A contractor that keeps remote masts and power lines in repair builds its own field equipment. It needs a folding electric multirotor aircraft to carry tools and material where no vehicle goes. A van brings it to the last road, and a small crew unfolds it by hand. Loads hang from a ring or travel in the contractor's cargo box. People work nearby, so a single failure must still leave time to land.

The contractor's workshop does aluminium machining and sheet work. It can't lay up composites, and may spend €15,000 on tooling.

| Need | Target or limit |
|---|---|
| Yearly number | 50 |
| Payload at sea level | 100 kg |
| Hover with full payload | at least 8 min |
| Full thrust over loaded weight | at least 1.8 |
| Cruise | 15 m/s |
| Any one motor or power source fails, loaded | at least 1 min to land |
| Mass ready to fly, no payload | at most 100 kg |
| Folded, for the van | at most 1,400 × 1,400 × 1,350 mm |
| Unfolded, rotors included | within a 3.5 m square |
| Hand force to unfold | at most 160 N; nothing let go may drop onto its stop |
| Load ring | 12 mm bar |
| Cargo box | two 25 mm bars, 442 mm between centres |
| Load release | within 0.5 s under full load; one supply fault may neither drop the load nor prevent release |
| Remote stop | works with the flight computer hung |
| Landing | three times loaded weight, while drifting |
| Weather | −10 to 40 °C, light rain |
| Cost without energy store | at most €35,000 |

# The design

## What 100 kg asks for

I budget 81 kg for the aircraft, 26 kg of it batteries, so it hovers at 181 kg. Three cases size the structure:

- **Full thrust:** 2.1 times loaded weight, so the load pulls with 2.06 kN.
- **Hard landing:** 181 kg × 9.81 × 3 / 4 = 1.33 kN a leg, with 0.67 kN of drag at a friction of 0.5.
- **Cruise:** the oncoming air rocks every rotor twice a turn. I estimate 47 N m, still to be tested.

## Eight rotors in a 3.5 m square

| Option | At the brief's limits | Verdict |
|---|---|---|
| Four single rotors | 1.65 m propellers fit | one stopped motor loses the aircraft |
| Eight rotors in a ring | 0.88 m propellers, 4.9 m² of disc | more hover power, eight arms to fold |
| Four coaxial pairs | 1.41 m propellers, 6.3 m² of disc | chosen |
| Arms hinged at the deck, folding down | 832 mm arm under a pivot 877 mm high | the pod strikes the ground |
| Arms folding along the body's sides | about 1,376 mm across | 12 mm a side in the van |
| Fixed stubs, outer arms folding down | 1,230 mm across | chosen |

Rotor axes lie 1,142 mm from the centre. Neighbouring tips clear by 203 mm, and the spinning aircraft fills a 3.03 m square.

## Thrust, torque and current

I expect 59 kgf a rotor at 2,600 rpm, to be proved on a stand. With a fifth lost to coaxial flow, 8 × 59 × 0.8 = 378 kgf, or 2.1 times loaded weight. That takes 34 N m from a direct-drive motor that gives 40 N m at its controller's peak of 200 A. Loaded hover takes 34 × 28/59 = 16 N m against 20 N m rated. There is no reducer.

Ideal hover power is 19.1 kW. At 65% overall that is 441 A from 66.6 V. Two 49 Ah packs give 98 × 0.8 / 441 h = 10.7 min.

If one motor stops, its partner must lift 45 kgf of its 59. If one pack stops, the other gives 490 A for two minutes.

Each rotor runs in two sealed 6904 bearings 48 mm apart. Its 20 mm shaft sees 80 N m at full speed: 102 MPa. Each blade pulls about 6 kN on a 10 mm pivot held at both ends.

## Aluminium arms

Carbon tubes would save about 1.5 kg. At the budgeted mass the limit doesn't need that, and the cost aim and the workshop speak against it. I use 50 × 2 mm 7075 tube. A pair's 927 N at full thrust puts 773 N m on the stub at its root block: 222 MPa, even if the brace carries nothing, against a yield of about 480.

Two root blocks per stub pass this moment into 3 mm decks 70 mm apart. A short brace ties each stub to a leg.

## A hinge that thrust closes

The hinge pin lies 40 mm below the tube's axis, so thrust presses the joint faces together. The latch carries only the arm's weight: 45 N m over 79 mm, or 570 N, and up to three times that in a hard landing. Its hook pulls straight through its pivot, so load doesn't lift it. A ball-lock pin secures it.

A free 9.4 kg arm would slam down. Two disc springs press brake linings on the fork with 4.3 kN: 0.4 × 4.3 kN × 2 × 10 mm = 34 N m. An arm let go when level stops at about 78°, short of its stop at 93°. Raising it takes (45 + 34) / 0.575 = 137 N.

## Holding the load without power

A servo can't hold the hook itself: 981 N × 18 mm = 17.7 N m, and a small servo stalls at 4. So a pawl holds a forked claw with 430 N, its lip straight under its pivot. Lifting it dry takes about 1 N m at a 9 mm crank, against 1.5 N m rated. Either of two servos does it in 0.25 s, each on its own 12 V converter. A finger on the pawl's lever does it with 55 N.

The release hangs from a beam between two crossbars. At full thrust, 1.03 kN at the middle of each of these 25 mm box tubes gives about 130 MPa, against a yield of 275.

Two rails below carry forks that locate the cargo box's bars. The box hangs from four eye nuts.

## Landing gear

Four 40 × 1.5 mm legs lean 19° onto two skids with rubber feet. A sideways drift is the hardest case. It bends the trailing leg with 0.67 kN × cos 19° + 1.33 kN × sin 19° = 1.06 kN, 0.53 m below the crossbar: 562 N m, or 334 MPa. On the skids, 1.49 kN on a foot, 0.295 m beyond the leg's fitting, gives 440 N m. That would bring 30 × 1.5 mm tube to about 480 MPa, its yield, so they are 30 × 2.5 mm: 440 N m / 1.37 cm³ = 321 MPa, for about 0.5 kg more. If the brace alone steadied the leg's top, it would take up to 5 kN.

## Materials and processes at 50 a year

| Pieces | Material | Process, and what it asks |
|---|---|---|
| Decks, motor plates, cap plates | 7075 | laser-cut flat; precise holes drilled or reamed |
| Walls, bay | mostly 5052 | laser-cut; only the tray is bent |
| Tubes, beams | 7075, 6061 | sawn stock, drilled in jigs; crush sleeves around the bay's bolts |
| Hinge halves, clamps, collars | 7075 | milled, with radii for the cutter |
| Motor bases, bells | 7075 | turned, bearing seats to shoulders |
| Shafts, claw, pawl | 420 stainless | turned or milled, then hardened |
| Nose, canopy, liners, saddles, holder tongues | PA12 | powder-printed, no tool |
| Pod covers, 400 a year | ASA | injection-moulded, drafted |
| Feet, 200 a year | EPDM | pressed over a core pin |
| Bus plates | copper | laser-cut, tinned |

The tooling limit leaves moulds only for the covers and feet.

Blades, stators, magnet rings, controllers, packs, bearings, servos and avionics are bought.

## Wires over a folding joint

Each arm's six wires run in one 22 mm conduit inside the tubes and over the hinge pin, bent no tighter than 66 mm. Nylon liners guide it, and a rubber bush grips the wires at the stub's inner end.

Each controller has its own 150 A fuse on the bus. The radio's stop output pulls down all eight enable lines, past the flight controller. That controller stands on a heavy tray and gel mounts, against the rotors' shake.

## Assembly and service

1. Fit out the lower deck, add stubs and walls, and close the upper deck.
2. Add legs, skids and the finished bay.
3. Hang the finished arms and connect their looms.
4. Fit avionics, hatch, canopy and nose.

All 34 terminal and fuse screws are reached from above, through a 162 mm opening. An arm parts at its hinge pin, four lugs and two plugs. Packs slide out through a door, after their plugs and plungers are lifted by hand.

## Check against the brief

- **Payload, thrust ratio, hover time:** 100 kg, 2.1 and 10.7 min by calculation; to be tested.
- **Cruise:** to be tested.
- **One motor out:** enough thrust, but its partner needs 26 N m, above its rating. A minute's heat in motor and controller must be calculated, then tested.
- **One pack out:** two minutes at most. Late in a flight the other pack's last 20% gives 9.8 Ah / 441 A = 80 s, at a falling voltage. Below 60 V the hover's 29.4 kW takes more than 490 A, so the packs need a larger reserve or a higher current limit; to be tested.
- **Flight controller out:** missed. There is only one, and if it hangs nothing lands the aircraft. A second, with automatic changeover, isn't in the model yet and must be added.
- **Mass:** not shown. The budget is 81 kg, but aluminium may bring it nearer 90 kg; the pieces must be summed from the model, and the aircraft weighed.
- **Folded size:** met, 1,230 × 1,230 × 1,176 mm.
- **Unfolded size:** met, 3.03 m.
- **Hand force and dropping arm:** 137 N, stops at about 78°; to be tested, since both depend on the brake's setting. It must stay between 30 and 47 N m, with wet or worn linings too.
- **Load ring:** met, the slot is 14 mm wide.
- **Cargo box:** met for its bars, with 26 mm forks 442 mm apart. The release reaches 8 mm below the bars, so the buyer must say whether the box's lid leaves room there; if not, the forks must be longer.
- **Release:** the pawl lifts in 0.25 s; the whole drop is to be tested. Only a load on the ring can be dropped, not the cargo box; whether that is enough is a question for the buyer. Each servo has its own supply, and the load stays on without power.
- **Remote stop:** met by the wiring.
- **Landing:** to be tested; by calculation a sideways drift brings the legs to 334 MPa and the skids to 321, against a yield of about 480. The skids' cross-bolt holes, 11 mm inside the fittings, are still to be included.
- **Weather:** to be tested. Bearings are sealed and controllers potted, but the body is vented: its side slots need rain hoods, which aren't in the model yet.
- **Cost:** not costed. Aluminium stock, flat laser-cut parts and only two moulds serve it. Quotes must settle it, and the moulds' price against the €15,000 for tooling.

The first two of these weak spots stay open; the third has a guard. At 4,000 m, with two thirds of the air, a thrust reserve of 1.8 leaves about 59 kg of payload; the buyer must say how high the work lies. No contactor isolates the packs; their plugs must be pulled until each pack gets one. The foam blade holders lie inside the rotor discs and must come off before the arms are raised. A starting rotor could tear a forgotten one apart and throw the pieces, so a 4 mm nylon tongue on each holder stands in the arm's open joint. It stops the arm about 8° below level, with the hook 11 mm short of its pin, and the arm can't latch until the holder is off.

design.py (build123d, millimetres) builds the pieces and their assembly, and ends with product, the parts list, where each made piece names the folder of its shop programs. Its other words: bodies: what moves as one, the first standing still; joins: how the copies of a body hold; joints: a tree, each at 0 in the pose drawn; stops: copies that meet at the end of a range; followers: pushed along until they touch; springs: their two ends; cables: drawn only; order: each copy with the way it comes from, and how far; show: about six seconds of the product at work; carries: the load of its use; yearly: how many are made in a year; spec: the ratings, loads, sizes and flows of such a product; drives: what moves each axis; tools: tool points with their payload; balances: it walks, flies, swims or balances. Part 1 of 4:

FILE: design.py
"""Heavy-lift coaxial octocopter with four arms that fold down, standing folded for transport."""

import functools
import math

from build123d import *


# Screws in tapped holes and eye nuts take thread locker; the terminals of the bus are sealed with insulating varnish once they are tight

# ---------------------------------------------------------------- sizes

PITCH = {3: 0.5, 4: 0.7, 5: 0.8, 6: 1.0, 8: 1.25}
CLEAR = {3: 3.4, 4: 4.5, 5: 5.5, 6: 6.6, 8: 9.0}
CLINCH_HOLE, CLINCH_BODY, CLINCH_DEPTH = {3: 4.2, 4: 5.4, 5: 6.4, 6: 8.75}, {3: (6.3, 1.5), 4: (7.9, 2), 5: (8.7, 2), 6: (11.05, 4.08)}, 0.9  # self-clinching nuts
GLUE_GAP, LEAD_IN, PRESS, DOWEL_FIT, BOND_GAP = 0.2, 0.5, 0.04, 0.03, 0.04
SIDES = (1, -1)
CORNERS = ((1, 1), (-1, 1), (-1, -1), (1, -1))

# Centre body
ARM_Z, ARM_ANGLES = 917, (225, 315, 45, 135)
DECK_HALF, DECK_CUT, DECK_T, DECK_GAP = 250, 62, 3, 70
DECK_UNDER, DECK_TOP = ARM_Z - DECK_GAP / 2 - DECK_T, ARM_Z + DECK_GAP / 2 + DECK_T
DRAIN_D, DRAIN_AT = 5, 208
WALL_AT, WALL_L, WALL_T, TAB_L, TAB_AT, TAB_PLAY = 244, 376, 2, 30, 135, 0.3
VENT, VENT_PITCH, VENT_COUNT = (40, 3), 9, 9
SPACER_D, SPACER_AT, SPACER_THREAD = 8, (90, 228), 10
OPENING, HATCH, HATCH_R, HATCH_SCREW_AT = (81, 97), (95, 107), 10, (32, 88)  # to the sides and to the cut corners, from the middle
ROOT_BLOCK, ROOT_BLOCK_R, ROOT_BLOCK_AT, ROOT_SCREW_AT, ROOT_THREAD = (36, 58), 2, (152, 290), (8, 22), 11

# Arms
TUBE_D, TUBE_WALL, STUB_START = 50, 2, 133
HINGE_AT, HINGE_DROP, FOLD, ARM_L, ARM_END = 567, 40, 93, 575, 69
SLEEVE_D, SLEEVE_L, SLEEVE_FLOOR, CABLE_BORE, SLEEVE_BOLT_AT = 58, 85, 14, 40, 68
KEY_SCREW_L, KEY_HOLE = 6, 4.1  # M4 screws that key a tube and end flush with its bore
LINER_WALL, LINER_FLANGE = 2, 5
LUG_R, LUG_W, LUG_WEB, FORK_W, FORK_GAP, FORK_BACK, FORK_DROP = 10, 27.8, (34, 57), SLEEVE_D, 30, 34, 19
FORK_SLOT_TOP, RELIEF_R, BLEND_R = -23, 6.5, 10.5
RELIEF_Z = LUG_R - HINGE_DROP + RELIEF_R - 0.5
BRIDGE_AT = (LUG_R - FORK_DROP * math.cos(math.radians(FOLD))) / math.sin(math.radians(FOLD))
PIN_D, PIN_PLAY, PIN_L = 10, 0.04, 70
BUSH_D, BUSH_BORE, BUSH_L, BUSH_FLANGE = 13, PIN_D + 0.05, 13, (18, 1)  # the bore closes by 0.04 as the bush is pressed in
DRAG_AT, DRAG_PIN, DRAG_T, DRAG_END_R, DRAG_PLAY, LINING = 30, (8, 70), 3, 8, 0.2, (28, 14, 2)  # the hinge's friction brake
DISC, DISC_CONE = (28, 10.2, 1.5), (0.7, 0.3)  # DIN 2093 disc spring, and its cone's height free and fitted
EAR_W, EAR_GAP, EAR_R, LATCH_AT, LATCH_Z = 26, 12.4, 8, 20, 39
LATCH_PIN_D, CATCH_PIN_D, SAFETY_D, SAFETY_SLACK_D, SAFETY_AT = 6, 8, 5.1, 5.5, 30
LEVER_T, LEVER_UNDER, LEVER_BACK, LEVER_TAIL, LEVER_EYE = 12, 7, 12, (30, 2), (-130, 2, 6)
CLAW_PLAY, CLAW_L, CLAW_DROP, THROAT_W, RAMP = 0.15, 11, 8, 10.5, (16, 4)
SPRING_D, SPRING_WIRE, SPRING_COILS, SPRING_FREE = 9.5, 1, 9, 29
SPRING_AT, SPRING_SEAT_D, SPRING_SEAT, SPRING_ROOF = 17, 10, 1.5, 10.5
LEVER_RISE = LATCH_Z - SLEEVE_D / 2
LATCH_SHUT = math.degrees(math.atan2(LEVER_RISE, LATCH_AT) - math.asin(LEVER_UNDER / math.hypot(LATCH_AT, LEVER_RISE)))
LATCH_OPEN = LATCH_SHUT + math.degrees(math.atan2(LEVER_TAIL[1], LEVER_TAIL[0]) + math.asin(LEVER_RISE / math.hypot(*LEVER_TAIL)))
SPRING_L = round(LEVER_RISE + SPRING_SEAT + SPRING_ROOF / math.cos(math.radians(LATCH_SHUT)) + (SPRING_AT - 1 - SPRING_D / 2) * math.tan(math.radians(LATCH_SHUT)), 2)
ANTENNA_AT, SADDLE_L, SADDLE_TOP, ANTENNA = 375, 30, 40, (27, 64)

# Pods; heights are taken from the tube's axis along the motor's
CLAMP_W, CLAMP_GAP, CLAMP_BOLT_AT, CLAMP_THREAD, CLAMP_TOP_THREAD = 76, 1, 31, 13, 11
POD_CLAMP_T, POD_CLAMP_AT, POD_CLAMP_WINDOW, POD_SCREW_AT, POD_BOLT_HOLE = 14, 60, (24, 14), 18, 9.5
PLATE_Z, PLATE_T, PLATE_HALF, PLATE_CUT, PLATE_HOLE = 49, 6, (68, 61), (8, 21), 36
POD_PIN, POD_PIN_HOLE = (5, 8), 5.05
ESC_L, ESC_NEAR, ESC_FAR, ESC_LOW, ESC_HIGH, ESC_SCREW_AT, ESC_FOOT_D = 102, 29, 56, -35, 43, (46, 50), 9
FIN, FIN_PITCH, FIN_COUNT, FIN_WINDOW = (2, 20, 70), 6, 11, (66, 74)
POWER_LEAD, SIGNAL_LEAD = (2, 6), -7.5  # where they leave the controller, along the arm and the motor
COVER_WALL, COVER_PLAY, COVER_SCREW_AT, COVER_BOSS_D = 2, 0.5, 40, 6
STRIP, STRIP_AT = (52, 7, 3), 52
PHASE_AT, PHASE_PITCH, PHASE_NOTCH = 47, 9, (32, 40)
WIRE_EXIT_D, EXIT_BORE, EXIT_FLANGE_D, EXIT_ENDS = 25, 21, 31, (18, 27)
CAP_T, CAP_SPIGOT, CAP_WALL = 6, 12, 2

# Motors
BASE_Z, BASE_FLANGE, BASE_NECK_D, BASE_BORE, BASE_PCD = PLATE_Z + PLATE_T, (76, 8), 50, 33, 62
STATOR_Z, STATOR_H, STATOR_D, STATOR_BORE, STATOR_SLOTS, COIL_END = 77, 30, 116, 46, 36, 3
BEARING_BORE, BEARING_D, BEARING_W, BEARING_SPLIT, BEARING_FIT = 20, 37, 9, 25.4, 0.02  # 6904 with C3 clearance, in an N7 seat
SEAL_D, SEAL_RECESS = 33, 0.5
SHIM, TAIL_SHIM = (28, BEARING_BORE, 1), (25, 18, 1)  # DIN 988
CAN_D, CAN_BORE, CAN_Z, CAN_TOP, MAGNET, POLES = 126, 121.6, 70, 113, (7, 2.2), 42
BASE_TOP = CAN_TOP - SHIM[2]
BELL_SPIGOT, BELL_RIM, BELL_DISC, BELL_HUB_D, BELL_TOP = (115.6, 4), 116, 117.5, 50, 125
BELL_VENTS, BELL_VENT, BELL_VENT_R = 6, (31, 53, 10), 6
SHAFT_SEAT_D, SHAFT_PLAY, SHAFT_PRESS, SHAFT_HEAD, SHAFT_TAIL, END_PLAY = BEARING_BORE, 0.02, 0.06, (24, 3), (17.9, 5), 0.1
PILOT, PILOT_PLAY = (28, 11), 0.1  # the bell's spigot, which swells by 0.05 as the shaft is pressed in
SHAFT_RELIEF = (1.5, 0.3)  # for the grinding wheel, under the head
CLIP_GROOVE, CLIP_D, CLIP_T = 12, 23, 1.3  # DIN 6799

# Propellers
PIVOT_AT, PIVOT_D, PIVOT_L, PROP_SCREW_AT = 46, 10, 30, 13.5
YOKE_T, YOKE_W, YOKE_END_R, CAP_PLATE_T, CAP_PLATE_HOLE, WASHER = 8, 44, 14, 6, 18, (26, 1.5)
ROOT_R, ROOT_T, ROOT_L, ROOT_PLAY, ROOT_DRAFT = 22, 14, 30, 0.8, 3
YOKE_GAP = ROOT_T + 2 * WASHER[1]
BLADE_Z = BELL_TOP + YOKE_T + YOKE_GAP / 2
BLADE_STOP = math.degrees(math.atan2(ROOT_R + ROOT_PLAY, YOKE_W / 2) - math.asin(ROOT_R / math.hypot(YOKE_W / 2, ROOT_R + ROOT_PLAY)))
BLADE_SPLAY, TRAILING_EDGE = 1.4, 1.2
# from the pivot, leading edge, trailing edge, thickness, pitch, rise, share of airfoil
BLADE_ROWS = [(22, 20.5, -20.5, 13, 0, 0, 0), (36, 21, -21, 13, 0, 0, 0), (55, 23, -24, 12, 5, 0, 0.3), (80, 27, -28, 11, 13, 0.5, 0.7),
              (115, 32, -33, 10, 19.5, 2, 1), (170, 36, -38, 9, 21.5, 4.5, 1), (250, 38, -40, 8, 19, 8, 1), (350, 35, -37, 6.5, 15.5, 12, 1),
              (450, 30, -31, 5.5, 13.5, 16, 1), (530, 25, -26, 4.5, 12, 18.5, 1), (590, 19, -21, 3.8, 11, 20, 1), (625, 13, -18, 3.2, 10.5, 20, 1),
              (647, 6, -16, 2.6, 10, 19.5, 1), (660, -2, -14, 2.2, 10, 19, 1)]
HOLDER_T, HOLDER_AT, HOLDER_ENDS, HOLDER_HALF, HOLDER_HEAD, HOLDER_WAIST = 35, (412, 452, 452, 452), (-168, 186), (94, 84), 72, (82, -36)
HOLDER_SLIT, HOLDER_LIP, HOLDER_RISE, HOLDER_SPINE, HOLDER_SEAT, HOLDER_THROAT = 17, 9, 16, 7, 48, 38
TONGUE_T, TONGUE_W, TONGUE_AT, TONGUE_TIP, TONGUE_PLAY = 4, 24, 30, 21, 0.5  # beside the hinge, and in over its joint face

# Landing gear
TRACK, LEG_Y, SKID_Z, LEG_LEAN = 860, 150, 28, 19
LEG_D, LEG_WALL, SKID_D, SKID_WALL, SKID_L, BRACE_D, BRACE_WALL = 40, 1.5, 30, 2.5, 1060, 25, 1.5
LEG_SPAN = (DECK_UNDER - SKID_Z) / math.cos(math.radians(LEG_LEAN))
LEG_SLEEVE_D, LEG_FLATS, LEG_INSERT, LEG_STOP, LEG_STOP_BORE = 47, 46, 60, 18, 32
LEG_PLAY, LEG_SLIT, LEG_SLIT_R, LEG_SLIT_AT = 0.1, 2, 62.5, 15  # a sawn slit, so that the cross bolt clamps the leg
LEG_HEAD, LEG_HEAD_R, LEG_SCREW_AT, LEG_THREAD = (48, 82, 22), 10, (11, 26), 9
TEE_L, TEE_W, TEE_UNDER, TEE_BOLT_AT = 90, 48, 20, 34
FOOT_L, FOOT_END, FOOT_R, FOOT_GRIP = 90, 10, 10, 0.6
COLLAR_T, COLLAR_WALL, COLLAR_GAP, COLLAR_EAR, COLLAR_REACH, COLLAR_TIP = 20, 4, 25.4, 5, 23, 9
PINCH_REACH, PINCH_TIP, PINCH_W, PINCH_SLIT, CLEVIS_R = 10, 6, 16, 2, 4.2
STRUT_PIN_D, STRUT_PIN_L = 8, 35  # shoulder screws in reamed holes, whose nuts draw the ears onto the strut
BRACE_Z, BRACE_AT, STRUT_END, BRACE_HEAD, BRACE_SPIGOT = 745, 437, 11, 24, 25

# Bay, and what hangs under it
BAR, BAR_WALL, BAR_R, CROSSBAR_Z, RAIL_L, PLUG_T, PLUG_L = 25, 2, 2.5, 515, 490, 4, 40
BEAM, BEAM_WALL, BEAM_R, BEAM_L, BEAM_AT, BAY_BOLT_AT = (60, 80), 1.5, 2, 340, 132, 152
BEAM_HOLE, BEAM_HOLE_PITCH = 25, 55
BEAM_UNDER = CROSSBAR_Z - BAR / 2 - BEAM[1]
CARGO_AT, CARGO_T, CARGO_BAR, CARGO_SEAT, CARGO_DROP, CARGO_PRONGS, CARGO_BOLT_PITCH = 221, 8, 26, 57, 74, (13, 29), 16
BAY_W, BAY_L, BAY_H, BAY_T, BAY_BEND_R = 334, 510, 174, 1.5, 2
BAY_Z = CROSSBAR_Z + BAR / 2
BAY_SIDE_WINDOW, BAY_SIDE_PITCH, BAY_FLOOR_WINDOW, BAY_FLOOR_AT, BAY_WINDOW_R = (126, 100), 146, (56, 210), 76, (36, 20)
POST, POST_FOOT, POST_SIDE_SCREWS, POST_FACE_SCREWS, POST_THREAD = 12, 5, (25, 150), (72, 130), 10
POST_AT = (BAY_W / 2 - BAY_T - POST / 2, BAY_L / 2 - POST / 2)
LID_SLOT, LID_SLOTS = (44, 13), ((22, 55), (98, 55), (138, 55), (30, 200), (128, 200))
DOOR_H, DOOR_WINDOW, DOOR_WINDOW_Z, DOOR_HOLE, DOOR_HOLE_AT, DOOR_ROWS, DOOR_OPEN = 141, (144, 72), 73, 27, 114, (41, 104), 100
HINGE_LEAF, HINGE_OFFSET, HINGE_R, DOOR_RIVETS, SIDE_RIVETS, RIVET_D, RIVET_HOLE = (63, 18, 2), 3, 3.5, (115, 142), (22, 36), 3, 3.2
GUIDE, GUIDE_H, GUIDE_ENDS, GUIDE_TAPER, GUIDE_TIP = 12, 10, (-242, 230), 22, 2
BAY_SLEEVE, HOOK_SLEEVE, SLEEVE_PLAY = (10, 1.5), (12, 1.5), 0.5  # crush sleeves in the box tubes
BAY_SLEEVE_HOLE, HOOK_SLEEVE_HOLE = BAY_SLEEVE[0] + SLEEVE_PLAY, HOOK_SLEEVE[0] + SLEEVE_PLAY
PACK, PACK_AT, PACK_FRONT, PACK_RIB = (139, 164), 76, 226, 4
PACK_TOP_RIB, PACK_RAMP, PACK_CHAMFER = 3.5, (24, 7), 5
PLUNGER_AT, PLUNGER_SCREW_AT, PLUNGER_PIN, PLUNGER_LIFT = 212, 12, 6, 8
LEAD_AT, LEAD_D, LEAD_PITCH, LEAD_LOOP, LEAD_R, PLUG, PLUG_WINDOW, PLUG_PORT = 66, 12, 18, 122, 40, (52, 36, 42), (60, 44), 26
POLES_AT, POLE_D, POLE_DEPTH = 14, (18, 15), 14  # the wells differ, which keys the plug, and the plunger's pin runs on the land between them
FEED_NECK, FEED_SCREW_AT, FEED_H = 36, 26, 14
GAUGE, GAUGE_AT, GAUGE_SCREW_AT = (44, 36, 30), (-102, 160), 28
BUTTON, BUTTON_PIN, BUTTON_STUD, BUTTON_PLAY = (20, 7, 8), (3, 5), 8, 1.5
RADAR, RADAR_AT, RADAR_SCREW_AT = (80, 70, 78), 226, 17
# The release's places are taken rearward and up from the middle of its slot, at the height of the claw's pivot
HOOK_Z, HOOK_T, HOOK_PLAY, HOOK_BORE_PLAY, HOOK_FILLET = 373, 13.6, 0.2, 0.1, 3.2
CLAW_AT, CLAW_PIN_D, CLAW_R, CLAW_OPEN, JAW, FINGER = (18, 0), 10, 11, 50, (-9, -28, -17), (-26, -2, 8)  # jaw and finger: tip, underside, top
PAWL_AT, PAWL_PIN_D, PAWL_R, PAWL_SHANK, PAWL_DROP = (-24, 28), 8, 8.5, 12, -18
LIP, LIP_PLAY, LIP_ROOM, OVERTRAVEL = 5, 0.1, 0.5, 0.8
PAWL_LEVER, PAWL_KNEE, PAWL_TIP, PAWL_SPRING_AT = (22, 33), -76, (-112, 10, 18), -46  # lever: underside, top
CHEEK_T, CHEEK_L, CHEEK_DROP, CHEEK_FLANGE, CHEEK_BOLT_AT, CHEEK_SLOT, CHEEK_TAIL = 8, 92, 40, (23, 12), (21, 34), (14, 3), (-93, 0, 36)
CHEEK_SPACER_D, CHEEK_SPIGOT, CLAW_STOP_AT = 10, (6, 8), 12
CHEEK_AT = HOOK_T / 2 + HOOK_PLAY
SERVO, SERVO_AT, SERVO_SCREW_AT, SERVO_EAR, SERVO_SHAFT, HORN = (38, 40, 20), (-62, 19), 24, 3, (6, 8), (26, 4.5, 0.5)  # horn: across, thick, room round it
CRANK_R, CRANK_REST, CRANK_TURN = 9, 190, 100
SENSOR, SENSOR_AT, SENSOR_GAP = (8, 1, 22), (-17, 3), 0.6  # M8 x 1

# Nose and canopy: place along the aircraft, half width, bottom, top, corner radius
NOSE_ROWS = [(-295, 64, 892, 962, 9), (-278, 88, 885, 971, 12), (-255, 108, 879, 982, 15), (-215, 109, 879, 996, 24), (-175, 104, 879, 1005, 30), (-135, 96, 879, 1008, 32)]
SHELL_WALL, NOSE_SCREW_AT, NOSE_TOP_SCREW_AT, NOSE_BOSS_D = 2, (54, 899), (58, -205), 13
NOSE_RIM_R = 0.6  # where the skin runs out against the canopy
LAMP_PLATE, LAMP_PLATE_R, LAMP_Z, LAMP_AT, LAMP_D, PANEL_THREAD = (114, 50, 2), 16, 930, 39, 23, 16
CANOPY_ROWS = [(0, 224, 336, 34), (20, 222, 333, 36), (40, 214, 322, 42), (54, 196, 298, 50), (63, 160, 254, 52), (67, 110, 196, 44)]
CANOPY_RIM, CANOPY_EAR_AT, CANOPY_EAR, GASKET_T, GASKET_ROOM = (7, 3), (119, 45), (13, 5), 3, 2
MAST_AT, MAST_D, MAST_WALL, MAST_TOP = -212, 10, 1, 1150
MAST_BOSS_D, MAST_RISE, MAST_RIB = 16, 12, 72
PUCK, PUCK_Z, PUCK_STEM, PUCK_COLLAR = (66, 15), 1161, (14, 38), (20, 22)

# Electrics
WIRE_D, WIRE_AT, SIGNAL_D, SIGNAL_AT, SIGNAL_HOLE_AT = 7, (8, 15), 4, 17, (4, 17)
LOOM_D, LOOM_R, LOOM_ENDS, LOOM_SPIRAL, LOOM_TURNS = 22, 66, (190, 520), 5, (2, 3)
BUS_T, BUS_RISE, BUS_POST_D, BUS_THREAD = 3, (40, 20), 14, 8  # pairs are for plus and minus
PLUS_HALF, PLUS_TONGUE, PLUS_POST_AT, FUSE_AT = 48, (64, 24), 18, 40
MINUS_HALF, MINUS_WINDOW, MINUS_POST_AT, MINUS_TERMINAL_AT, CONVERTER_TERMINAL_AT = (80, 86), 58, (22, 50), (78, 24), (-19, 68)
LEAD_NOTCH, FUSE_NOTCH_AT, FUSE_NOTCH, NOTCH_R = (48, 22), 61, (32, 18), 6
LEAD_TERMINAL_AT, LEAD_LUG_TURN = 22, 15
FUSE, FUSE_PITCH, FUSE_BODY = (42, 12, 1), 30, (16, 7)  # MIDI form
LUG_PALM, LUG_ENDS, LUG_BARREL, SMALL_BARREL, LEAD_LUG = (11, 3), (9, 25), 8, 6, (16, 13, 18)
CONVERTER, CONVERTER_AT, CONVERTER_SCREW_AT = (52, 84, 56), 186, 32
HUB, HUB_R, HUB_T, HUB_RISE, HUB_SCREW_AT, HUB_PLUG_AT = 124, 4, 1.6, 8, 36, 53
SENSOR_PLUG_AT, SWITCH_PLUG_AT = 39, (12, 20)
RISER_AT, AUX_RISER_AT, DATA_DROP, DROP_AT, CABLE_HOLE = 120, (61, 109), (96, -50), (62, 205), 20
FC, FC_AT, FC_FLANGE, FC_TRAY, DAMPER, DAMPER_AT = (56, 50, 26), -124, 2, (104, 54, 6), (12, 12), (34, 18)
RADIO, RADIO_AT, RADIO_SCREW_AT = (60, 56, 34), 125, 36
SWITCH_AT, COAX_AT, COAX_RISER_AT, COAX_RISE, LAMP_LEAD_HOLE, COAX_SLOT = 47, 34, 125, 18, 16, 4
GROMMET_WALL, GROMMET_RIM, TUBE_BUSH_L, TUBE_BUSH_GRIP, TUBE_BUSH_SLIT = 2, 1.5, 12, 0.6, 1


# ---------------------------------------------------------------- sketch and hole helpers

def outline(*corners, on=Plane.XY):
    """A polygon of (x, y) corners; (x, y, r) is rounded."""
    with BuildSketch() as flat:
        Polygon(*(c[:2] for c in corners))
        for x, y, r in (c for c in corners if len(c) == 3):
            fillet(flat.vertices().sort_by_distance((x, y, 0))[0], r)
    return on * (flat.sketch if flat.face().normal_at().Z > 0 else -flat.face())


def spun(*corners):
    """Half of a turned section, as (radius, height) corners."""
    return outline(*corners, on=Plane.XZ)


def corners_of(x, y):
    return [(a * x, b * y) for a, b in CORNERS]


def octagon(half, corner, r):
    """Its sides lie half from the middle, and its cut corners corner."""
    end = corner * math.sqrt(2) - half
    return outline(*[(*p, r) for a, b in CORNERS for p in [(a * half, b * end), (a * end, b * half)][::a * b]])


def drill(d, places, along=(0, 0, 1), depth=None):
    """Holes right through, or as deep as depth to either side of each place."""
    with Locations(*(Plane(Vector(p), z_dir=along).location for p in places)):
        Hole(d / 2, depth)


def tap_drill_depth(d, depth):
    return depth + 3 * PITCH[d]


def tap(d, depth, places, out=(0, 0, 1)):
    """Blind threads, with the tap drill's hole and point under them."""
    core, deep = (d - PITCH[d]) / 2, tap_drill_depth(d, depth)
    with BuildPart(mode=Mode.PRIVATE) as hole:
        revolve(spun((0, 0), (d / 2, 0), (d / 2, -depth), (core, -depth), (core, -deep), (0, -deep - 0.6 * core)), Axis.Z)
    with Locations(*(Plane(Vector(p), z_dir=out).location for p in places)):
        add(hole.part, mode=Mode.SUBTRACT)


def seat(d, depth, at, out):
    """A flat-bottomed bore with its lead-in."""
    with BuildPart(mode=Mode.PRIVATE) as bore:
        revolve(spun((0, 0), (d / 2 + LEAD_IN, 0), (d / 2, -LEAD_IN), (d / 2, -depth), (0, -depth)), Axis.Z)
    with Locations(Plane(Vector(at), z_dir=out).location):
        add(bore.part, mode=Mode.SUBTRACT)


def turned(line):
    with BuildPart() as piece:
        revolve(spun(*line), Axis.Z)
    return piece.part


X, Y, Z = (1, 0, 0), (0, 1, 0), (0, 0, 1)
ON_FLOOR = (Align.CENTER, Align.CENTER, Align.MIN)
HANGING = (Align.CENTER, Align.CENTER, Align.MAX)


def diagonal(angle, radius, across=0):
    a = math.radians(angle)
    return radius * math.cos(a) - across * math.sin(a), radius * math.sin(a) + across * math.cos(a)


# ---------------------------------------------------------------- places

def about(point, turn):
    return Pos(point) * Rot(*turn) * Pos(-Vector(point))


def spot(frame, point=(0, 0, 0)):
    return (frame * Pos(point)).position


def way(frame, direction):
    return spot(frame, direction) - frame.position


def facing(frame, point, out):
    """A place in a frame whose z points along out: the seat of a screw's head or of a nut."""
    return frame * Plane(Vector(point), z_dir=out).location


HERE, FLIP = Location(), Rot(180, 0, 0)
UP, DOWN = Z, (0, 0, -1)
STUBS = [Rot(0, 0, a) * Pos(0, 0, ARM_Z) for a in ARM_ANGLES]
FORKS = [s * Pos(HINGE_AT, 0, 0) for s in STUBS]
ARMS = [f * about((0, 0, -HINGE_DROP), (0, FOLD, 0)) for f in FORKS]
LEVERS = [a * Pos(LATCH_AT, 0, LATCH_Z) * Rot(0, -LATCH_SHUT, 0) for a in ARMS]
HINGES = [a * Pos(0, 0, -HINGE_DROP) * Rot(-90, 0, 0) for a in ARMS]
PODS = [a * Pos(ARM_L, 0, 0) for a in ARMS]
MOTORS = [p * turn for p in PODS for turn in (HERE, FLIP)]
ROOT_BLOCKS = [s * Pos(at, 0, 0) for s in STUBS for at in ROOT_BLOCK_AT]
POD_CLAMPS = [m * Pos(s * POD_CLAMP_AT, 0, 0) for m in MOTORS for s in SIDES]
SENSES = [(-1) ** (k + lower) for k in range(4) for lower in (0, 1)]
BLADES = [p * Pos(0, s * up * PIVOT_AT, up * BLADE_Z) * Rot(0, 0, 180 + s * BLADE_SPLAY * (up < 0)) for p in PODS for up in SIDES for s in SIDES]
HOLDERS = [p * Pos(-at, 0, 0) * Rot(0, -90, 0) for p, at in zip(PODS, HOLDER_AT)]
LEGS = [Rot(0, 0, turn) * Pos(TRACK / 2, s * LEG_Y, SKID_Z) * Rot(0, -LEG_LEAN, 0) for turn, s in ((180, 1), (0, -1), (0, 1), (180, -1))]
LEG_TOPS = [leg * Pos(0, 0, LEG_SPAN) * Rot(0, LEG_LEAN, 0) for leg in LEGS]
SKIDS = [Rot(0, 0, turn) * Pos(TRACK / 2, 0, SKID_Z) * Rot(0, -LEG_LEAN, 0) for turn in (180, 0)]
WALLS = [Rot(0, 0, turn) * Pos(0, -WALL_AT + WALL_T / 2, ARM_Z) * Rot(90, 0, 0) for turn in (0, 90, 180, 270)]


def up_the_leg(height):
    return (height - SKID_Z) / math.cos(math.radians(LEG_LEAN))


LEG_EYE, ARM_EYE = LEG_D / 2 + COLLAR_REACH, TUBE_D / 2 + COLLAR_REACH
BAR_COLLARS = [leg * Pos(0, 0, up_the_leg(CROSSBAR_Z + LEG_EYE * math.sin(math.radians(LEG_LEAN)))) * Rot(0, 0, 180) for leg in LEGS]
CROSSBAR_EYE = abs(spot(BAR_COLLARS[0], (LEG_EYE, 0, 0)).X)


def brace_collars(leg, stub):
    """The collars on a leg and on its stub, each turned on its tube until its ears face the other's bolt."""
    seats = [Plane(spot(leg, (0, 0, up_the_leg(BRACE_Z))), z_dir=way(leg, Z)), Plane(spot(stub, (BRACE_AT, 0, 0)), z_dir=way(stub, X))]
    eyes = [s.origin for s in seats]
    for _ in range(12):
        for k, reach in enumerate((LEG_EYE, ARM_EYE)):
            seats[k] = Plane(seats[k].origin, (eyes[1 - k] - seats[k].origin).project_to_plane(Plane((0, 0, 0), z_dir=seats[k].z_dir)), seats[k].z_dir)
            eyes[k] = seats[k].origin + seats[k].x_dir * reach
    ends = [Plane(eyes[k], seats[k].y_dir, eyes[1 - k] - eyes[k]).location for k in (0, 1)]
    return [s.location for s in seats], ends


BRACE_COLLARS, BRACE_ENDS = zip(*(brace_collars(leg, stub) for leg, stub in zip(LEGS, STUBS)))
BRACE_L = round((BRACE_ENDS[0][0].position - BRACE_ENDS[0][1].position).length - 2 * (BRACE_HEAD - STRUT_END), 1)
COLLARS = [(c, LEG_D) for c in BAR_COLLARS] + [(pair[k], d) for k, d in enumerate((LEG_D, TUBE_D)) for pair in BRACE_COLLARS]
COLLAR_EYES = [c * Pos(d / 2 + COLLAR_REACH, 0, 0) for c, d in COLLARS]

ROOT_SCREWS = [diagonal(a, r + x, y) for a in ARM_ANGLES for r in ROOT_BLOCK_AT for x, y in corners_of(*ROOT_SCREW_AT)]
SPACERS = corners_of(*SPACER_AT) + corners_of(*SPACER_AT[::-1])
LEG_SCREWS = [tuple(spot(top, p))[:2] for top in LEG_TOPS for p in corners_of(*LEG_SCREW_AT)]
HATCH_SCREWS = corners_of(*HATCH_SCREW_AT) + corners_of(*HATCH_SCREW_AT[::-1])
PLUS_POSTS, MINUS_POSTS = [diagonal(a, PLUS_POST_AT) for a in (60, 180, 300)], corners_of(*MINUS_POST_AT)
BUSES = [Pos(0, 0, DECK_UNDER + DECK_T + rise) for rise in BUS_RISE]
# The fuses stand out from the small plus plate, and the minus terminals lie between and beyond them on the large plate below, so that every screw is open from above
PLUS_TERMINALS = [Rot(0, 0, a) * Pos(FUSE_AT, s * WIRE_AT[0]) for a in ARM_ANGLES for s in SIDES] + [Rot(0, 0, 90 * s) * Pos(FUSE_AT, 0) for s in SIDES]
MINUS_TERMINALS = [Rot(0, 0, a) * Pos(MINUS_TERMINAL_AT[0], s * MINUS_TERMINAL_AT[1]) for a in ARM_ANGLES for s in SIDES]
MINUS_TERMINALS += [Rot(0, 0, 90 * s) * Pos(*CONVERTER_TERMINAL_AT[::-1]) for s in SIDES]
FUSES = [BUSES[0] * Pos(0, 0, BUS_T) * t for t in PLUS_TERMINALS]
PLUS_LUGS, MINUS_LUGS = [BUSES[0] * t * Pos(FUSE_PITCH, 0) for t in PLUS_TERMINALS], [BUSES[1] * Pos(0, 0, BUS_T) * t for t in MINUS_TERMINALS]
LEAD_LUGS = [bus * Pos(s * LEAD_AT - pole * LEAD_PITCH / 2, 0, BUS_T) * Rot(0, 0, -90 * s if pole > 0 else 180 + LEAD_LUG_TURN) * Pos(0, -LEAD_TERMINAL_AT)
             for bus, pole in zip(BUSES, SIDES) for s in SIDES]
PLUS_NUTS, MINUS_NUTS, FUSE_POSTS, LEAD_NUTS = ([tuple(place.position)[:2] for place in places] for places in (FUSES, MINUS_LUGS, PLUS_LUGS, LEAD_LUGS))
BUS_POSTS, BUS_NUTS, TERMINAL_NUTS = (PLUS_POSTS, MINUS_POSTS), (PLUS_NUTS, MINUS_NUTS), (LEAD_NUTS[:2], LEAD_NUTS[2:])
WIRE_HEIGHTS = [lugs[0].position.Z + LUG_BARREL / 2 - ARM_Z for lugs in (PLUS_LUGS, MINUS_LUGS)]
FEED_SCREWS = corners_of(LEAD_AT, FEED_SCREW_AT)
CONVERTER_SCREWS = corners_of(CONVERTER_AT, CONVERTER_SCREW_AT)
HUB_SCREWS = corners_of(HUB_SCREW_AT, HUB_SCREW_AT)
DAMPERS = [(x, FC_AT + y) for x, y in corners_of(*DAMPER_AT)]
RADIO_SCREWS = [(s * RADIO_SCREW_AT, RADIO_AT) for s in SIDES]
CANOPY_SCREWS = corners_of(*CANOPY_EAR_AT)
NOSE_TOP_SCREWS = [(s * NOSE_TOP_SCREW_AT[0], NOSE_TOP_SCREW_AT[1]) for s in SIDES]
RISERS = [*(diagonal(a, RISER_AT) for a in ARM_ANGLES), *corners_of(*AUX_RISER_AT), (0, MAST_AT)]
DROPS = [*((s * DROP_AT[0], DROP_AT[1]) for s in SIDES), DATA_DROP]
BASE_SCREWS = [diagonal(a, BASE_PCD / 2) for a in ARM_ANGLES]
PROP_SCREWS = corners_of(PROP_SCREW_AT, PROP_SCREW_AT)
PIVOTS = [(0, s * PIVOT_AT) for s in SIDES]
POD_SCREWS = corners_of(POD_CLAMP_AT, POD_SCREW_AT)
POD_BOLTS = [(s * POD_CLAMP_AT, CLAMP_BOLT_AT) for s in SIDES]
ESC_SCREWS = [(s * ESC_SCREW_AT[0], ESC_SCREW_AT[1]) for s in SIDES]
BAY_BOLTS = [(x, s * LEG_Y) for x in (-BAY_BOLT_AT, BAY_BOLT_AT, 0) for s in SIDES]
POSTS = corners_of(*POST_AT)
RADAR_SCREWS = [(s * RADAR_SCREW_AT, -RADAR_AT) for s in SIDES]
PLUNGER_SCREWS = [(a * PACK_AT + b * PLUNGER_SCREW_AT, -PLUNGER_AT) for a in SIDES for b in SIDES]
GAUGE_SCREWS = [(GAUGE_AT[0] + s * GAUGE_SCREW_AT, GAUGE_AT[1]) for s in SIDES]
CARGO_BOLTS = [a * CARGO_AT + b * CARGO_BOLT_PITCH / 2 for a in SIDES for b in SIDES]
RAIL_Z = BEAM_UNDER - BAR / 2
LID_TOP = BAY_Z + BAY_H + BAY_T
PACK_TOP = BAY_Z + BAY_T + PACK_RIB + PACK[1]
DOOR_AXIS = (BAY_W / 2 + HINGE_OFFSET, -BAY_L / 2 - BAY_T - HINGE_OFFSET)
BUTTON_AT = (-POST_AT[0], POST_FACE_SCREWS[0])
DOOR_BUTTON = Pos(BUTTON_AT[0], -BAY_L / 2 - BAY_T, BAY_Z + BUTTON_AT[1]) * Rot(90, 0, 0)
HATCH_TOP, TRAY_Z = DECK_TOP + DECK_T, DECK_TOP + DAMPER[1]
HUB_Z, FC_Z = HATCH_TOP + HUB_RISE, TRAY_Z + FC_TRAY[2]
DRAG_ARM_AT = FORK_W / 2 + LINING[2]
DISCS_AT = [DRAG_ARM_AT + DRAG_T + k * DISC[2] for k in range(2)]
# The release's frame has X to the rear, Y up and Z along the pivots
HOOK = Plane((0, 0, HOOK_Z), x_dir=Y, z_dir=X).location
SERVOS = [HOOK * Pos(*SERVO_AT, s * (CHEEK_AT + CHEEK_T)) * turn for s, turn in zip(SIDES, (HERE, FLIP))]
HORNS = [servo * Rot(0, 0, s * CRANK_REST) for servo, s in zip(SERVOS, SIDES)]


# ---------------------------------------------------------------- centre body

def deck_blank():
    """What both decks share: outline, slots for the walls' tabs, and holes for root blocks and spacers."""
    edge, cut = DECK_HALF, DECK_HALF - DECK_CUT
    with BuildSketch() as deck:
        add(outline(*[(*p, 6) for a, b in CORNERS for p in [(a * edge, b * cut), (a * cut, b * edge)][::a * b]]))
        with Locations(*corners_of(TAB_AT, WALL_AT)):
            Rectangle(TAB_L + TAB_PLAY, WALL_T + TAB_PLAY, mode=Mode.SUBTRACT)
        with Locations(*corners_of(WALL_AT, TAB_AT)):
            Rectangle(WALL_T + TAB_PLAY, TAB_L + TAB_PLAY, mode=Mode.SUBTRACT)
        for d, places in ((CLEAR[6], ROOT_SCREWS), (CLEAR[4], SPACERS + HATCH_SCREWS)):
            with Locations(*places):
                Circle(d / 2, mode=Mode.SUBTRACT)
    return deck.sketch


def make_lower_deck():
    with BuildPart() as deck:
        extrude(deck_blank(), DECK_T)
        drill(CLEAR[5], LEG_SCREWS + PLUS_POSTS + MINUS_POSTS + FUSE_POSTS)
        drill(CLEAR[4], FEED_SCREWS + CONVERTER_SCREWS)
        drill(FEED_NECK + 0.5, [(s * LEAD_AT, 0) for s in SIDES])
        drill(CABLE_HOLE, DROPS)
        drill(DRAIN_D, [(0, s * DRAIN_AT) for s in SIDES])
    return deck.part


UPPER_DECK_THREADS = DAMPERS + RADIO_SCREWS + CANOPY_SCREWS + NOSE_TOP_SCREWS


def make_upper_deck():
    with BuildPart() as deck:
        extrude(deck_blank(), DECK_T)
        extrude(octagon(*OPENING, HATCH_R), DECK_T, mode=Mode.SUBTRACT)
        drill(CABLE_HOLE, RISERS)
        drill(3, UPPER_DECK_THREADS)
    return deck.part


def make_hatch():
    """Covers the fuses and the terminals of the bus, and carries the hub board"""
    with BuildPart() as hatch:
        extrude(octagon(*HATCH, HATCH_R), DECK_T)
        drill(CLEAR[4], HATCH_SCREWS)
        drill(3, HUB_SCREWS)
    return hatch.part


def make_controller_tray():
    """Its 270 g of steel tune the flight controller's mounts under every rotor speed of flight"""
    with BuildPart() as tray:
        with BuildSketch():
            RectangleRounded(*FC_TRAY[:2], 6)
        extrude(amount=FC_TRAY[2])
        drill(CLEAR[3], corners_of(*DAMPER_AT))
    return tray.part


def wall_blank():
    with BuildSketch() as wall:
        Rectangle(WALL_L, DECK_GAP)
        with GridLocations(2 * TAB_AT, 0, 2, 1):
            Rectangle(TAB_L, DECK_GAP + 2 * DECK_T)
    return wall.sketch


NOSE_NUTS = [(s * NOSE_SCREW_AT[0], NOSE_SCREW_AT[1] - ARM_Z) for s in SIDES]
LAMP_LEADS = [(s * LAMP_AT, LAMP_Z - ARM_Z) for s in SIDES]


def make_front_wall():
    with BuildPart() as wall:
        extrude(wall_blank(), WALL_T)
        drill(LAMP_LEAD_HOLE, LAMP_LEADS)
        drill(CLINCH_HOLE[4], NOSE_NUTS)
    return wall.part


def make_side_wall():
    with BuildPart() as wall:
        extrude(wall_blank(), WALL_T)
        with BuildSketch():
            with GridLocations(VENT_PITCH, 0, VENT_COUNT, 1):
                SlotOverall(*VENT, rotation=90)
        extrude(amount=WALL_T, mode=Mode.SUBTRACT)
    return wall.part


def make_rear_wall():
    with BuildPart() as wall:
        extrude(wall_blank(), WALL_T)
        drill(PANEL_THREAD + 0.4, [(-SWITCH_AT, 0)])
    return wall.part


def pillar(d, length, thread):
    with BuildPart() as post:
        Cylinder(d / 2, length, align=ON_FLOOR)
        chamfer(post.edges().filter_by(GeomType.CIRCLE), LEAD_IN)
        tap(4, thread, [(0, 0, length)])
        tap(4, thread, [(0, 0, 0)], DOWN)
    return post.part


def make_deck_spacer():
    return pillar(SPACER_D, DECK_GAP, SPACER_THREAD)


def bus_holes(pole):
    """For a plate's posts, and for a clinch nut at each terminal."""
    drill(CLEAR[5], BUS_POSTS[pole])
    drill(CLINCH_HOLE[5], BUS_NUTS[pole])
    drill(CLINCH_HOLE[6], TERMINAL_NUTS[pole])


def make_bus_plate():
    """The plus pole's copper, with a tongue that reaches to the left pack's lug."""
    with BuildPart() as bus:
        with BuildSketch():
            add(octagon(PLUS_HALF, PLUS_HALF, NOTCH_R))
            RectangleRounded(*PLUS_TONGUE, NOTCH_R, align=(Align.MAX, Align.CENTER))
        extrude(amount=BUS_T)
        bus_holes(0)
    return bus.part


def make_minus_plate():
    """The minus pole's copper, with a window and notches for the posts of plus plate and fuses, and for the packs' leads."""
    notches = [*((a, *LEAD_NOTCH) for a in (0, 180)), *((a, FUSE_NOTCH_AT, FUSE_NOTCH[0]) for a in ARM_ANGLES), *((a, FUSE_NOTCH_AT, FUSE_NOTCH[1]) for a in (90, 270))]
    with BuildPart() as bus:
        with BuildSketch():
            add(octagon(*MINUS_HALF, NOTCH_R))
            for angle, start, wide in notches:
                with Locations(Rot(0, 0, angle) * Pos(start, 0)):
                    RectangleRounded(MINUS_HALF[0], wide, NOTCH_R, align=(Align.MIN, Align.CENTER), mode=Mode.SUBTRACT)
        extrude(amount=BUS_T)
        drill(MINUS_WINDOW, [(0, 0)])
        bus_holes(1)
    return bus.part


def make_root_block():
    """Keyed and bonded on a stub and screwed to both decks, so that the arm's moment goes into them as a push and a pull."""
    long, wide = ROOT_BLOCK
    with BuildPart() as block:
        with BuildSketch(Plane.YZ):
            RectangleRounded(wide, DECK_GAP, ROOT_BLOCK_R)
        extrude(amount=long / 2, both=True)
        for s in SIDES:
            seat(TUBE_D + GLUE_GAP, long / 2, (s * long / 2, 0, 0), (s, 0, 0))
            tap(6, ROOT_THREAD, [(x, y, s * DECK_GAP / 2) for x, y in corners_of(*ROOT_SCREW_AT)], (0, 0, s))
        drill(4, [(0, wide / 2, 0)], Y, KEY_SCREW_L)
    return block.part


def make_hub_board():
    with BuildPart() as board:
        with BuildSketch():
            RectangleRounded(HUB, HUB, HUB_R)
        extrude(amount=HUB_T)
        drill(3.2, HUB_SCREWS)
    return board.part


# ---------------------------------------------------------------- nose, canopy and mast

def canopy_form(inset=0.0):
    with BuildPart() as form:
        for k, (z, width, length, r) in enumerate(CANOPY_ROWS):
            lean = math.sin(math.pi / 2 * k / (len(CANOPY_ROWS) - 1))
            with BuildSketch(Plane.XY.offset(z - inset * lean)):
                RectangleRounded(width - 2 * inset, length - 2 * inset, r - inset)
        loft()
    return form.part


def canopy_rim(outer, inner):
    _, width, length, r = CANOPY_ROWS[0]
    with BuildSketch() as rim:
        RectangleRounded(width - 2 * outer, length - 2 * outer, r - outer)
        RectangleRounded(width - 2 * inner, length - 2 * inner, r - inner, mode=Mode.SUBTRACT)
    return rim.sketch


def make_canopy():
    with BuildPart() as canopy:
        add(canopy_form())
        add(canopy_form(SHELL_WALL), mode=Mode.SUBTRACT)
        extrude(Pos(0, 0, GASKET_ROOM) * canopy_rim(SHELL_WALL / 2, CANOPY_RIM[0] + 1), CANOPY_RIM[1])
        with BuildSketch():
            with Locations(*[(x - math.copysign(2, x), y) for x, y in CANOPY_SCREWS]):
                SlotOverall(CANOPY_EAR[0] + 4, CANOPY_EAR[0])
            Rectangle(CANOPY_ROWS[0][1] - SHELL_WALL, CANOPY_ROWS[0][2], mode=Mode.SUBTRACT)
        extrude(amount=CANOPY_EAR[1])
        drill(CLEAR[3], CANOPY_SCREWS, depth=CANOPY_EAR[1])
    return canopy.part


def make_canopy_gasket():
    with BuildPart() as gasket:
        extrude(canopy_rim(SHELL_WALL + 0.5, CANOPY_RIM[0] + 0.5), GASKET_T)
    return gasket.part


def nose_form(inset=0.0):
    with BuildPart() as form:
        for k, (y, half, low, high, r) in enumerate(NOSE_ROWS):
            side = inset * (1.5 if k < 3 else 1)
            with BuildSketch(Plane.XZ.offset(-y - inset * (k == 0))):
                with Locations((0, (low + high) / 2 - DECK_TOP)):
                    RectangleRounded(2 * (half - side * (k > 0)), high - low - 2 * inset, r - inset)
        loft()
    return form.part


NOSE_FACE = NOSE_ROWS[0][0]
NOSE_BOSS_L, MAST_FLOOR = -NOSE_FACE - WALL_AT - WALL_T / 2, MAST_RISE + SHELL_WALL


def make_nose():
    """It carries the mast in a ribbed boss, and comes off forward with it. Its origin is the middle of the upper deck's top."""
    front = [(s * NOSE_SCREW_AT[0], NOSE_SCREW_AT[1] - DECK_TOP) for s in SIDES]
    with BuildPart() as nose:
        add(nose_form())
        add(nose_form(SHELL_WALL), mode=Mode.SUBTRACT)
        with BuildSketch():
            with Locations(*NOSE_TOP_SCREWS):
                Circle(NOSE_BOSS_D / 2)
        add(extrude(amount=80, mode=Mode.PRIVATE) & nose_form(SHELL_WALL / 2))
        with BuildSketch(Plane.XY.offset(MAST_RISE)):
            with Locations((0, MAST_AT)):
                Circle(MAST_BOSS_D / 2)
                Rectangle(SHELL_WALL, MAST_RIB)
            for x, y in NOSE_TOP_SCREWS:
                add(outline(*[(px, py + s * SHELL_WALL / 2) for s in SIDES for px, py in ((0, MAST_AT), (x, y))[::s]]))
        add(extrude(amount=80, mode=Mode.PRIVATE) & nose_form(SHELL_WALL / 2))
        with Locations((0, -DECK_HALF - COVER_PLAY, 0)):
            Box(2 * DECK_HALF, DECK_HALF, 2 * DECK_GAP, align=(Align.CENTER, Align.MIN, Align.MAX), mode=Mode.SUBTRACT)
        with BuildSketch(Plane.XZ.offset(-NOSE_FACE - 1)):
            with Locations(*front):
                Circle(4.5)
        extrude(amount=1 - NOSE_BOSS_L)
        add(canopy_form(-COVER_PLAY), mode=Mode.SUBTRACT)
        skin = nose_form().shell()
        fillet([e for e in nose.edges() if e.bounding_box().min.Y > -CANOPY_ROWS[0][2] / 2 and skin.distance_to(e @ 0.5) < 0.01], NOSE_RIM_R)
        drill(CLEAR[4], [(x, NOSE_FACE, z) for x, z in front], Y, NOSE_BOSS_L)
        drill(CLEAR[3], NOSE_TOP_SCREWS)
        drill(NOSE_BOSS_D - 4, [(x, y, CANOPY_EAR[1] + 40) for x, y in NOSE_TOP_SCREWS], depth=40)
        drill(PANEL_THREAD + 0.5, [(s * LAMP_AT, NOSE_FACE, LAMP_Z - DECK_TOP) for s in SIDES], Y, 4)
        drill(MAST_D + 2 * GLUE_GAP, [(0, MAST_AT, MAST_FLOOR + 40)], depth=40)
        drill(MAST_D - 2 * MAST_WALL, [(0, MAST_AT)])
    return nose.part


def make_lamp_plate():
    with BuildPart() as plate:
        with BuildSketch():
            RectangleRounded(*LAMP_PLATE[:2], LAMP_PLATE_R)
        extrude(amount=LAMP_PLATE[2])
        drill(PANEL_THREAD + 0.4, [(s * LAMP_AT, 0) for s in SIDES])
    return plate.part


MAST_BORE = MAST_D + 0.1


def tube(d, wall, start, end):
    with BuildSketch(Plane.XY.offset(start)) as section:
        Circle(d / 2)
        Circle(d / 2 - wall, mode=Mode.SUBTRACT)
    return section.sketch, end - start


def make_mast():
    with BuildPart() as mast:
        extrude(*tube(MAST_D, MAST_WALL, MAST_FLOOR, MAST_TOP - DECK_TOP))
    return mast.part


def make_antenna_saddle():
    """A ring bonded on a rear stub, with a pocket for the antenna's base and a slot for its lead."""
    with BuildPart() as saddle:
        with BuildSketch(Plane.YZ):
            Circle(SLEEVE_D / 2)
        extrude(amount=SADDLE_L / 2, both=True)
        Cylinder(SADDLE_L / 2 - 0.5, SADDLE_TOP, align=ON_FLOOR)
        drill(TUBE_D + 2 * GLUE_GAP, [(0, 0, 0)], X)
        drill(18.3, [(0, 0, SADDLE_TOP)], depth=7)
        with Locations((0, 0, SADDLE_TOP)):
            Box(COAX_SLOT, SADDLE_L, 7, align=(Align.CENTER, Align.MIN, Align.MAX), mode=Mode.SUBTRACT)
    return saddle.part

# ---------------------------------------------------------------- arms

STUB_END, ARM_TUBE_END = HINGE_AT - SLEEVE_FLOOR, ARM_L + ARM_END
WIRE_HOLES = [(s * y, z) for s in SIDES for y, z in zip(WIRE_AT, WIRE_HEIGHTS)]


def make_stub_tube():
    with BuildPart() as stub:
        extrude(*tube(TUBE_D, TUBE_WALL, STUB_START, STUB_END))
        drill(KEY_HOLE, [(0, 0, HINGE_AT - SLEEVE_BOLT_AT)], X)
        drill(KEY_HOLE, [(0, TUBE_D / 2, at) for at in ROOT_BLOCK_AT], Y, 2 * TUBE_WALL)
    return stub.part


def make_tube_bush():
    """A rubber plug with a slit to each hole. The stub squeezes it onto the six wires, which keeps their pull off the terminals."""
    r = (TUBE_D + TUBE_BUSH_GRIP) / 2 - TUBE_WALL
    with BuildPart() as bush:
        with BuildSketch():
            Circle(r)
            for d, places in ((WIRE_D, WIRE_HOLES), (SIGNAL_D, [(s * SIGNAL_HOLE_AT[0], SIGNAL_HOLE_AT[1]) for s in SIDES])):
                for x, y in places:
                    with Locations((x, y)):
                        Circle(d / 2, mode=Mode.SUBTRACT)
                        Rectangle(r, TUBE_BUSH_SLIT, math.degrees(math.atan2(y, x)), (Align.MIN, Align.CENTER), Mode.SUBTRACT)
        extrude(amount=TUBE_BUSH_L)
    return bush.part


def make_hinge_liner():
    """A nylon bell mouth in each hinge half, over which the loom's conduit slides."""
    seat_r, flange_r = CABLE_BORE / 2 - GLUE_GAP, TUBE_D / 2 - TUBE_WALL - GLUE_GAP
    bore, end = seat_r - LINER_WALL, SLEEVE_FLOOR + LINER_FLANGE
    return turned([(bore, LEAD_IN, LINER_WALL - LEAD_IN), (seat_r, LEAD_IN), (seat_r, SLEEVE_FLOOR), (flange_r, SLEEVE_FLOOR), (flange_r, end), (flange_r - 1, end), (bore, SLEEVE_FLOOR - 2, 6)])


def make_arm_tube():
    with BuildPart() as arm:
        extrude(*tube(TUBE_D, TUBE_WALL, SLEEVE_FLOOR, ARM_TUBE_END))
        drill(KEY_HOLE, [(0, 0, SLEEVE_BOLT_AT)], X)
        drill(WIRE_EXIT_D, [(0, 0, ARM_L)], Y)
        drill(POD_PIN_HOLE, [(0, 0, ARM_L + POD_CLAMP_AT)], X)
    return arm.part


def make_exit_bush():
    """Lines the hole by which a controller's wires leave the arm. Its flange lies on the tube, whose axis is X."""
    (inner, outer), spigot = EXIT_ENDS, WIRE_EXIT_D / 2 - GLUE_GAP
    with BuildPart() as bush:
        extrude(*tube(EXIT_FLANGE_D, (EXIT_FLANGE_D - WIRE_EXIT_D) / 2 + 1, inner, outer))
        drill(TUBE_D + GLUE_GAP, [(0, 0, 0)], X)
        revolve(spun((EXIT_BORE / 2, inner, 1.2), (spigot, inner), (spigot, outer), (EXIT_BORE / 2, outer, 0.9)), Axis.Z)
    return bush.part


def sleeve_section(keel):
    """A hinge half seen along the tube: round, with a rib on top for the latch and a keel underneath."""
    r = SLEEVE_D / 2
    with BuildSketch() as section:
        Circle(r)
        Rectangle(EAR_W, LATCH_Z + EAR_R + 1, align=(Align.CENTER, Align.MIN))
        Rectangle(keel, HINGE_DROP + FORK_DROP + 1, align=(Align.CENTER, Align.MAX))
        fillet([v for v in section.vertices() if abs(v.Y) < r and abs(v.X) < r - 1], BLEND_R)
    return Plane.YZ * section.sketch


def hinge_side(side, ears, underside):
    """A hinge half seen along its pin: the latch's ears on top, the lug under the joint face, and a relief over the lug."""
    flat, top = SLEEVE_D / 2, LATCH_Z + EAR_R
    corners = [(0, flat), (ears[0], flat, RELIEF_R), (ears[0], top, EAR_R), (ears[1], top, EAR_R), (ears[1], flat, RELIEF_R), (SLEEVE_L, flat), (SLEEVE_L, -flat), *underside]
    with BuildSketch() as profile:
        add(outline(*[(side * x, *rest) for x, *rest in corners][::-side]))
        with Locations((0, -HINGE_DROP)):
            Circle(LUG_R)
        with Locations((0, RELIEF_Z)):
            Circle(RELIEF_R, mode=Mode.SUBTRACT)
    return Plane.XZ * profile.sketch


def socket_side():
    low = -HINGE_DROP - LUG_R
    return hinge_side(1, (LATCH_AT - EAR_R - 1, LATCH_AT + EAR_R + 1), [(LUG_WEB[1], -SLEEVE_D / 2, 12), (LUG_WEB[0], low, 12), (0, low)])


def fork_side():
    low = -HINGE_DROP - FORK_DROP
    return hinge_side(-1, (LATCH_AT - EAR_R - 1, SAFETY_AT + EAR_R),
                      [(FORK_BACK, -SLEEVE_D / 2, RELIEF_R), (FORK_BACK, -HINGE_DROP, 6), (BRIDGE_AT + 8, low, 6), (-LUG_R, low, 15), (-LUG_R, -HINGE_DROP), (0, -HINGE_DROP)])


def fork_slot():
    with BuildSketch(Plane.YZ.offset(-BRIDGE_AT)) as slot:
        with Locations((0, FORK_SLOT_TOP)):
            RectangleRounded(FORK_GAP, FORK_DROP + HINGE_DROP + FORK_SLOT_TOP + 2 * RELIEF_R, RELIEF_R, align=(Align.CENTER, Align.MAX))
    return slot.sketch


def finish_hinge_half(side):
    """The bores and the latch's slot, which fork (-1) and socket (1) share."""
    seat(TUBE_D + GLUE_GAP, SLEEVE_L - SLEEVE_FLOOR, (side * SLEEVE_L, 0, 0), (side, 0, 0))
    drill(CABLE_BORE, [(0, 0, 0)], X)
    drill(4, [(side * SLEEVE_BOLT_AT, 0, 0)])
    with Locations((0, 0, SLEEVE_D / 2)):
        Box(2 * SLEEVE_L, EAR_GAP, SLEEVE_D, align=ON_FLOOR, mode=Mode.SUBTRACT)


SPRING_SEAT_AT = LATCH_AT + SPRING_AT - 1


def make_hinge_socket():
    """The arm's half of the folding joint; its origin is the middle of the joint face."""
    with BuildPart() as socket:
        extrude(sleeve_section(LUG_W), SLEEVE_L + 1, both=True)
        extrude(socket_side(), SLEEVE_D, both=True, mode=Mode.INTERSECT)
        finish_hinge_half(1)
        drill(PIN_D, [(0, 0, -HINGE_DROP)], Y)
        drill(DRAG_PIN[0] - DOWEL_FIT, [(DRAG_AT, 0, -HINGE_DROP)], Y)
        drill(LATCH_PIN_D - DOWEL_FIT, [(LATCH_AT, 0, LATCH_Z)], Y)
        drill(SPRING_SEAT_D, [(SPRING_SEAT_AT, 0, SLEEVE_D / 2)], depth=SPRING_SEAT)
    return socket.part


def make_hinge_fork():
    """The stub's half: the bridge between its lugs is what the folded arm rests on."""
    with BuildPart() as fork:
        extrude(sleeve_section(LUG_W), SLEEVE_L + 1, dir=(-1, 0, 0))
        extrude(sleeve_section(FORK_W), FORK_BACK, both=True)
        extrude(fork_side(), SLEEVE_D, both=True, mode=Mode.INTERSECT)
        extrude(fork_slot(), FORK_BACK, dir=X, mode=Mode.SUBTRACT)
        finish_hinge_half(-1)
        drill(BUSH_D, [(0, 0, -HINGE_DROP)], Y)
        drill(CATCH_PIN_D - DOWEL_FIT, [(-LATCH_AT, 0, LATCH_Z)], Y)
        drill(SAFETY_D, [(-SAFETY_AT, 0, LATCH_Z)], Y)
    return fork.part


def make_drag_arm():
    """Turns with the arm outside the fork, on which two nested disc springs press its lining with 4.3 kN.
    The pair drags with 34 N m: an arm that slips stops short of the bridge, and a folded one stays put up to 0.75 g."""
    r = LINING[0] / 2
    lean = math.degrees(math.acos((r - DRAG_END_R) / DRAG_AT))
    with BuildPart() as arm:
        with BuildSketch():
            Circle(r)
            with Locations((DRAG_AT, 0)):
                Circle(DRAG_END_R)
            add(outline(*[p for s in SIDES for p in [diagonal(s * lean, r), tuple(Vector(DRAG_AT, 0) + Vector(diagonal(s * lean, DRAG_END_R)))[:2]][::s]]))
        extrude(amount=DRAG_T)
        drill(PIN_D + DRAG_PLAY, [(0, 0)])
        drill(DRAG_PIN[0] + DRAG_PLAY, [(DRAG_AT, 0)])
    return arm.part


LEVER_BORE = LATCH_PIN_D + 0.05


def make_latch_lever():
    """A hook about its pivot, as it lies shut. The catch pin pulls straight through the pivot, so load doesn't lift it."""
    claw, roof = -2 * LATCH_AT - CATCH_PIN_D / 2 - CLAW_PLAY, CATCH_PIN_D / 2
    eye_x, eye_z, eye_r = LEVER_EYE
    with BuildPart() as lever:
        with BuildSketch(Plane.XZ):
            add(outline((LEVER_TAIL[0], LEVER_BACK, 5), (claw - RAMP[0], LEVER_BACK, 80), (eye_x - eye_r, eye_z + eye_r, eye_r - 0.5), (eye_x - eye_r, eye_z - eye_r, eye_r - 0.5),
                        (eye_x + eye_r + 1, eye_z - eye_r, 4), (eye_x + 3 * eye_r, eye_z - 1, 6), (claw - CLAW_L - RAMP[0], RAMP[1], 6), (claw - CLAW_L, -CLAW_DROP, 4),
                        (claw, -CLAW_DROP, 1), (claw, roof, 3.2), (claw + THROAT_W, roof, 3.2), (claw + THROAT_W, -LEVER_UNDER, 1),
                        (5, -LEVER_UNDER, 6), (11, LEVER_TAIL[1], 4), LEVER_TAIL))
        extrude(amount=LEVER_T / 2, both=True)
        drill(LEVER_BORE, [(0, 0, 0)], Y)
        drill(SAFETY_SLACK_D, [(-LATCH_AT - SAFETY_AT, 0, 0)], Y)
        drill(SAFETY_D, [(eye_x, 0, eye_z)], Y)
        drill(SPRING_SEAT_D, [(SPRING_AT, 0, 0)], depth=SPRING_ROOF)
    return lever.part


def make_latch_spring():
    with BuildPart() as spring:
        extrude(*tube(SPRING_D, SPRING_WIRE, 0, SPRING_L))
    return spring.part


BUSH_OUTSIDE = [((BUSH_D + PRESS) / 2 - 0.3, -BUSH_L), ((BUSH_D + PRESS) / 2, -BUSH_L + 0.8), ((BUSH_D + PRESS) / 2, 0), (BUSH_FLANGE[0] / 2, 0), (BUSH_FLANGE[0] / 2, BUSH_FLANGE[1])]


def make_flanged_bush():
    return turned([*BUSH_OUTSIDE, (BUSH_BORE / 2, BUSH_FLANGE[1]), (BUSH_BORE / 2, -BUSH_L)])
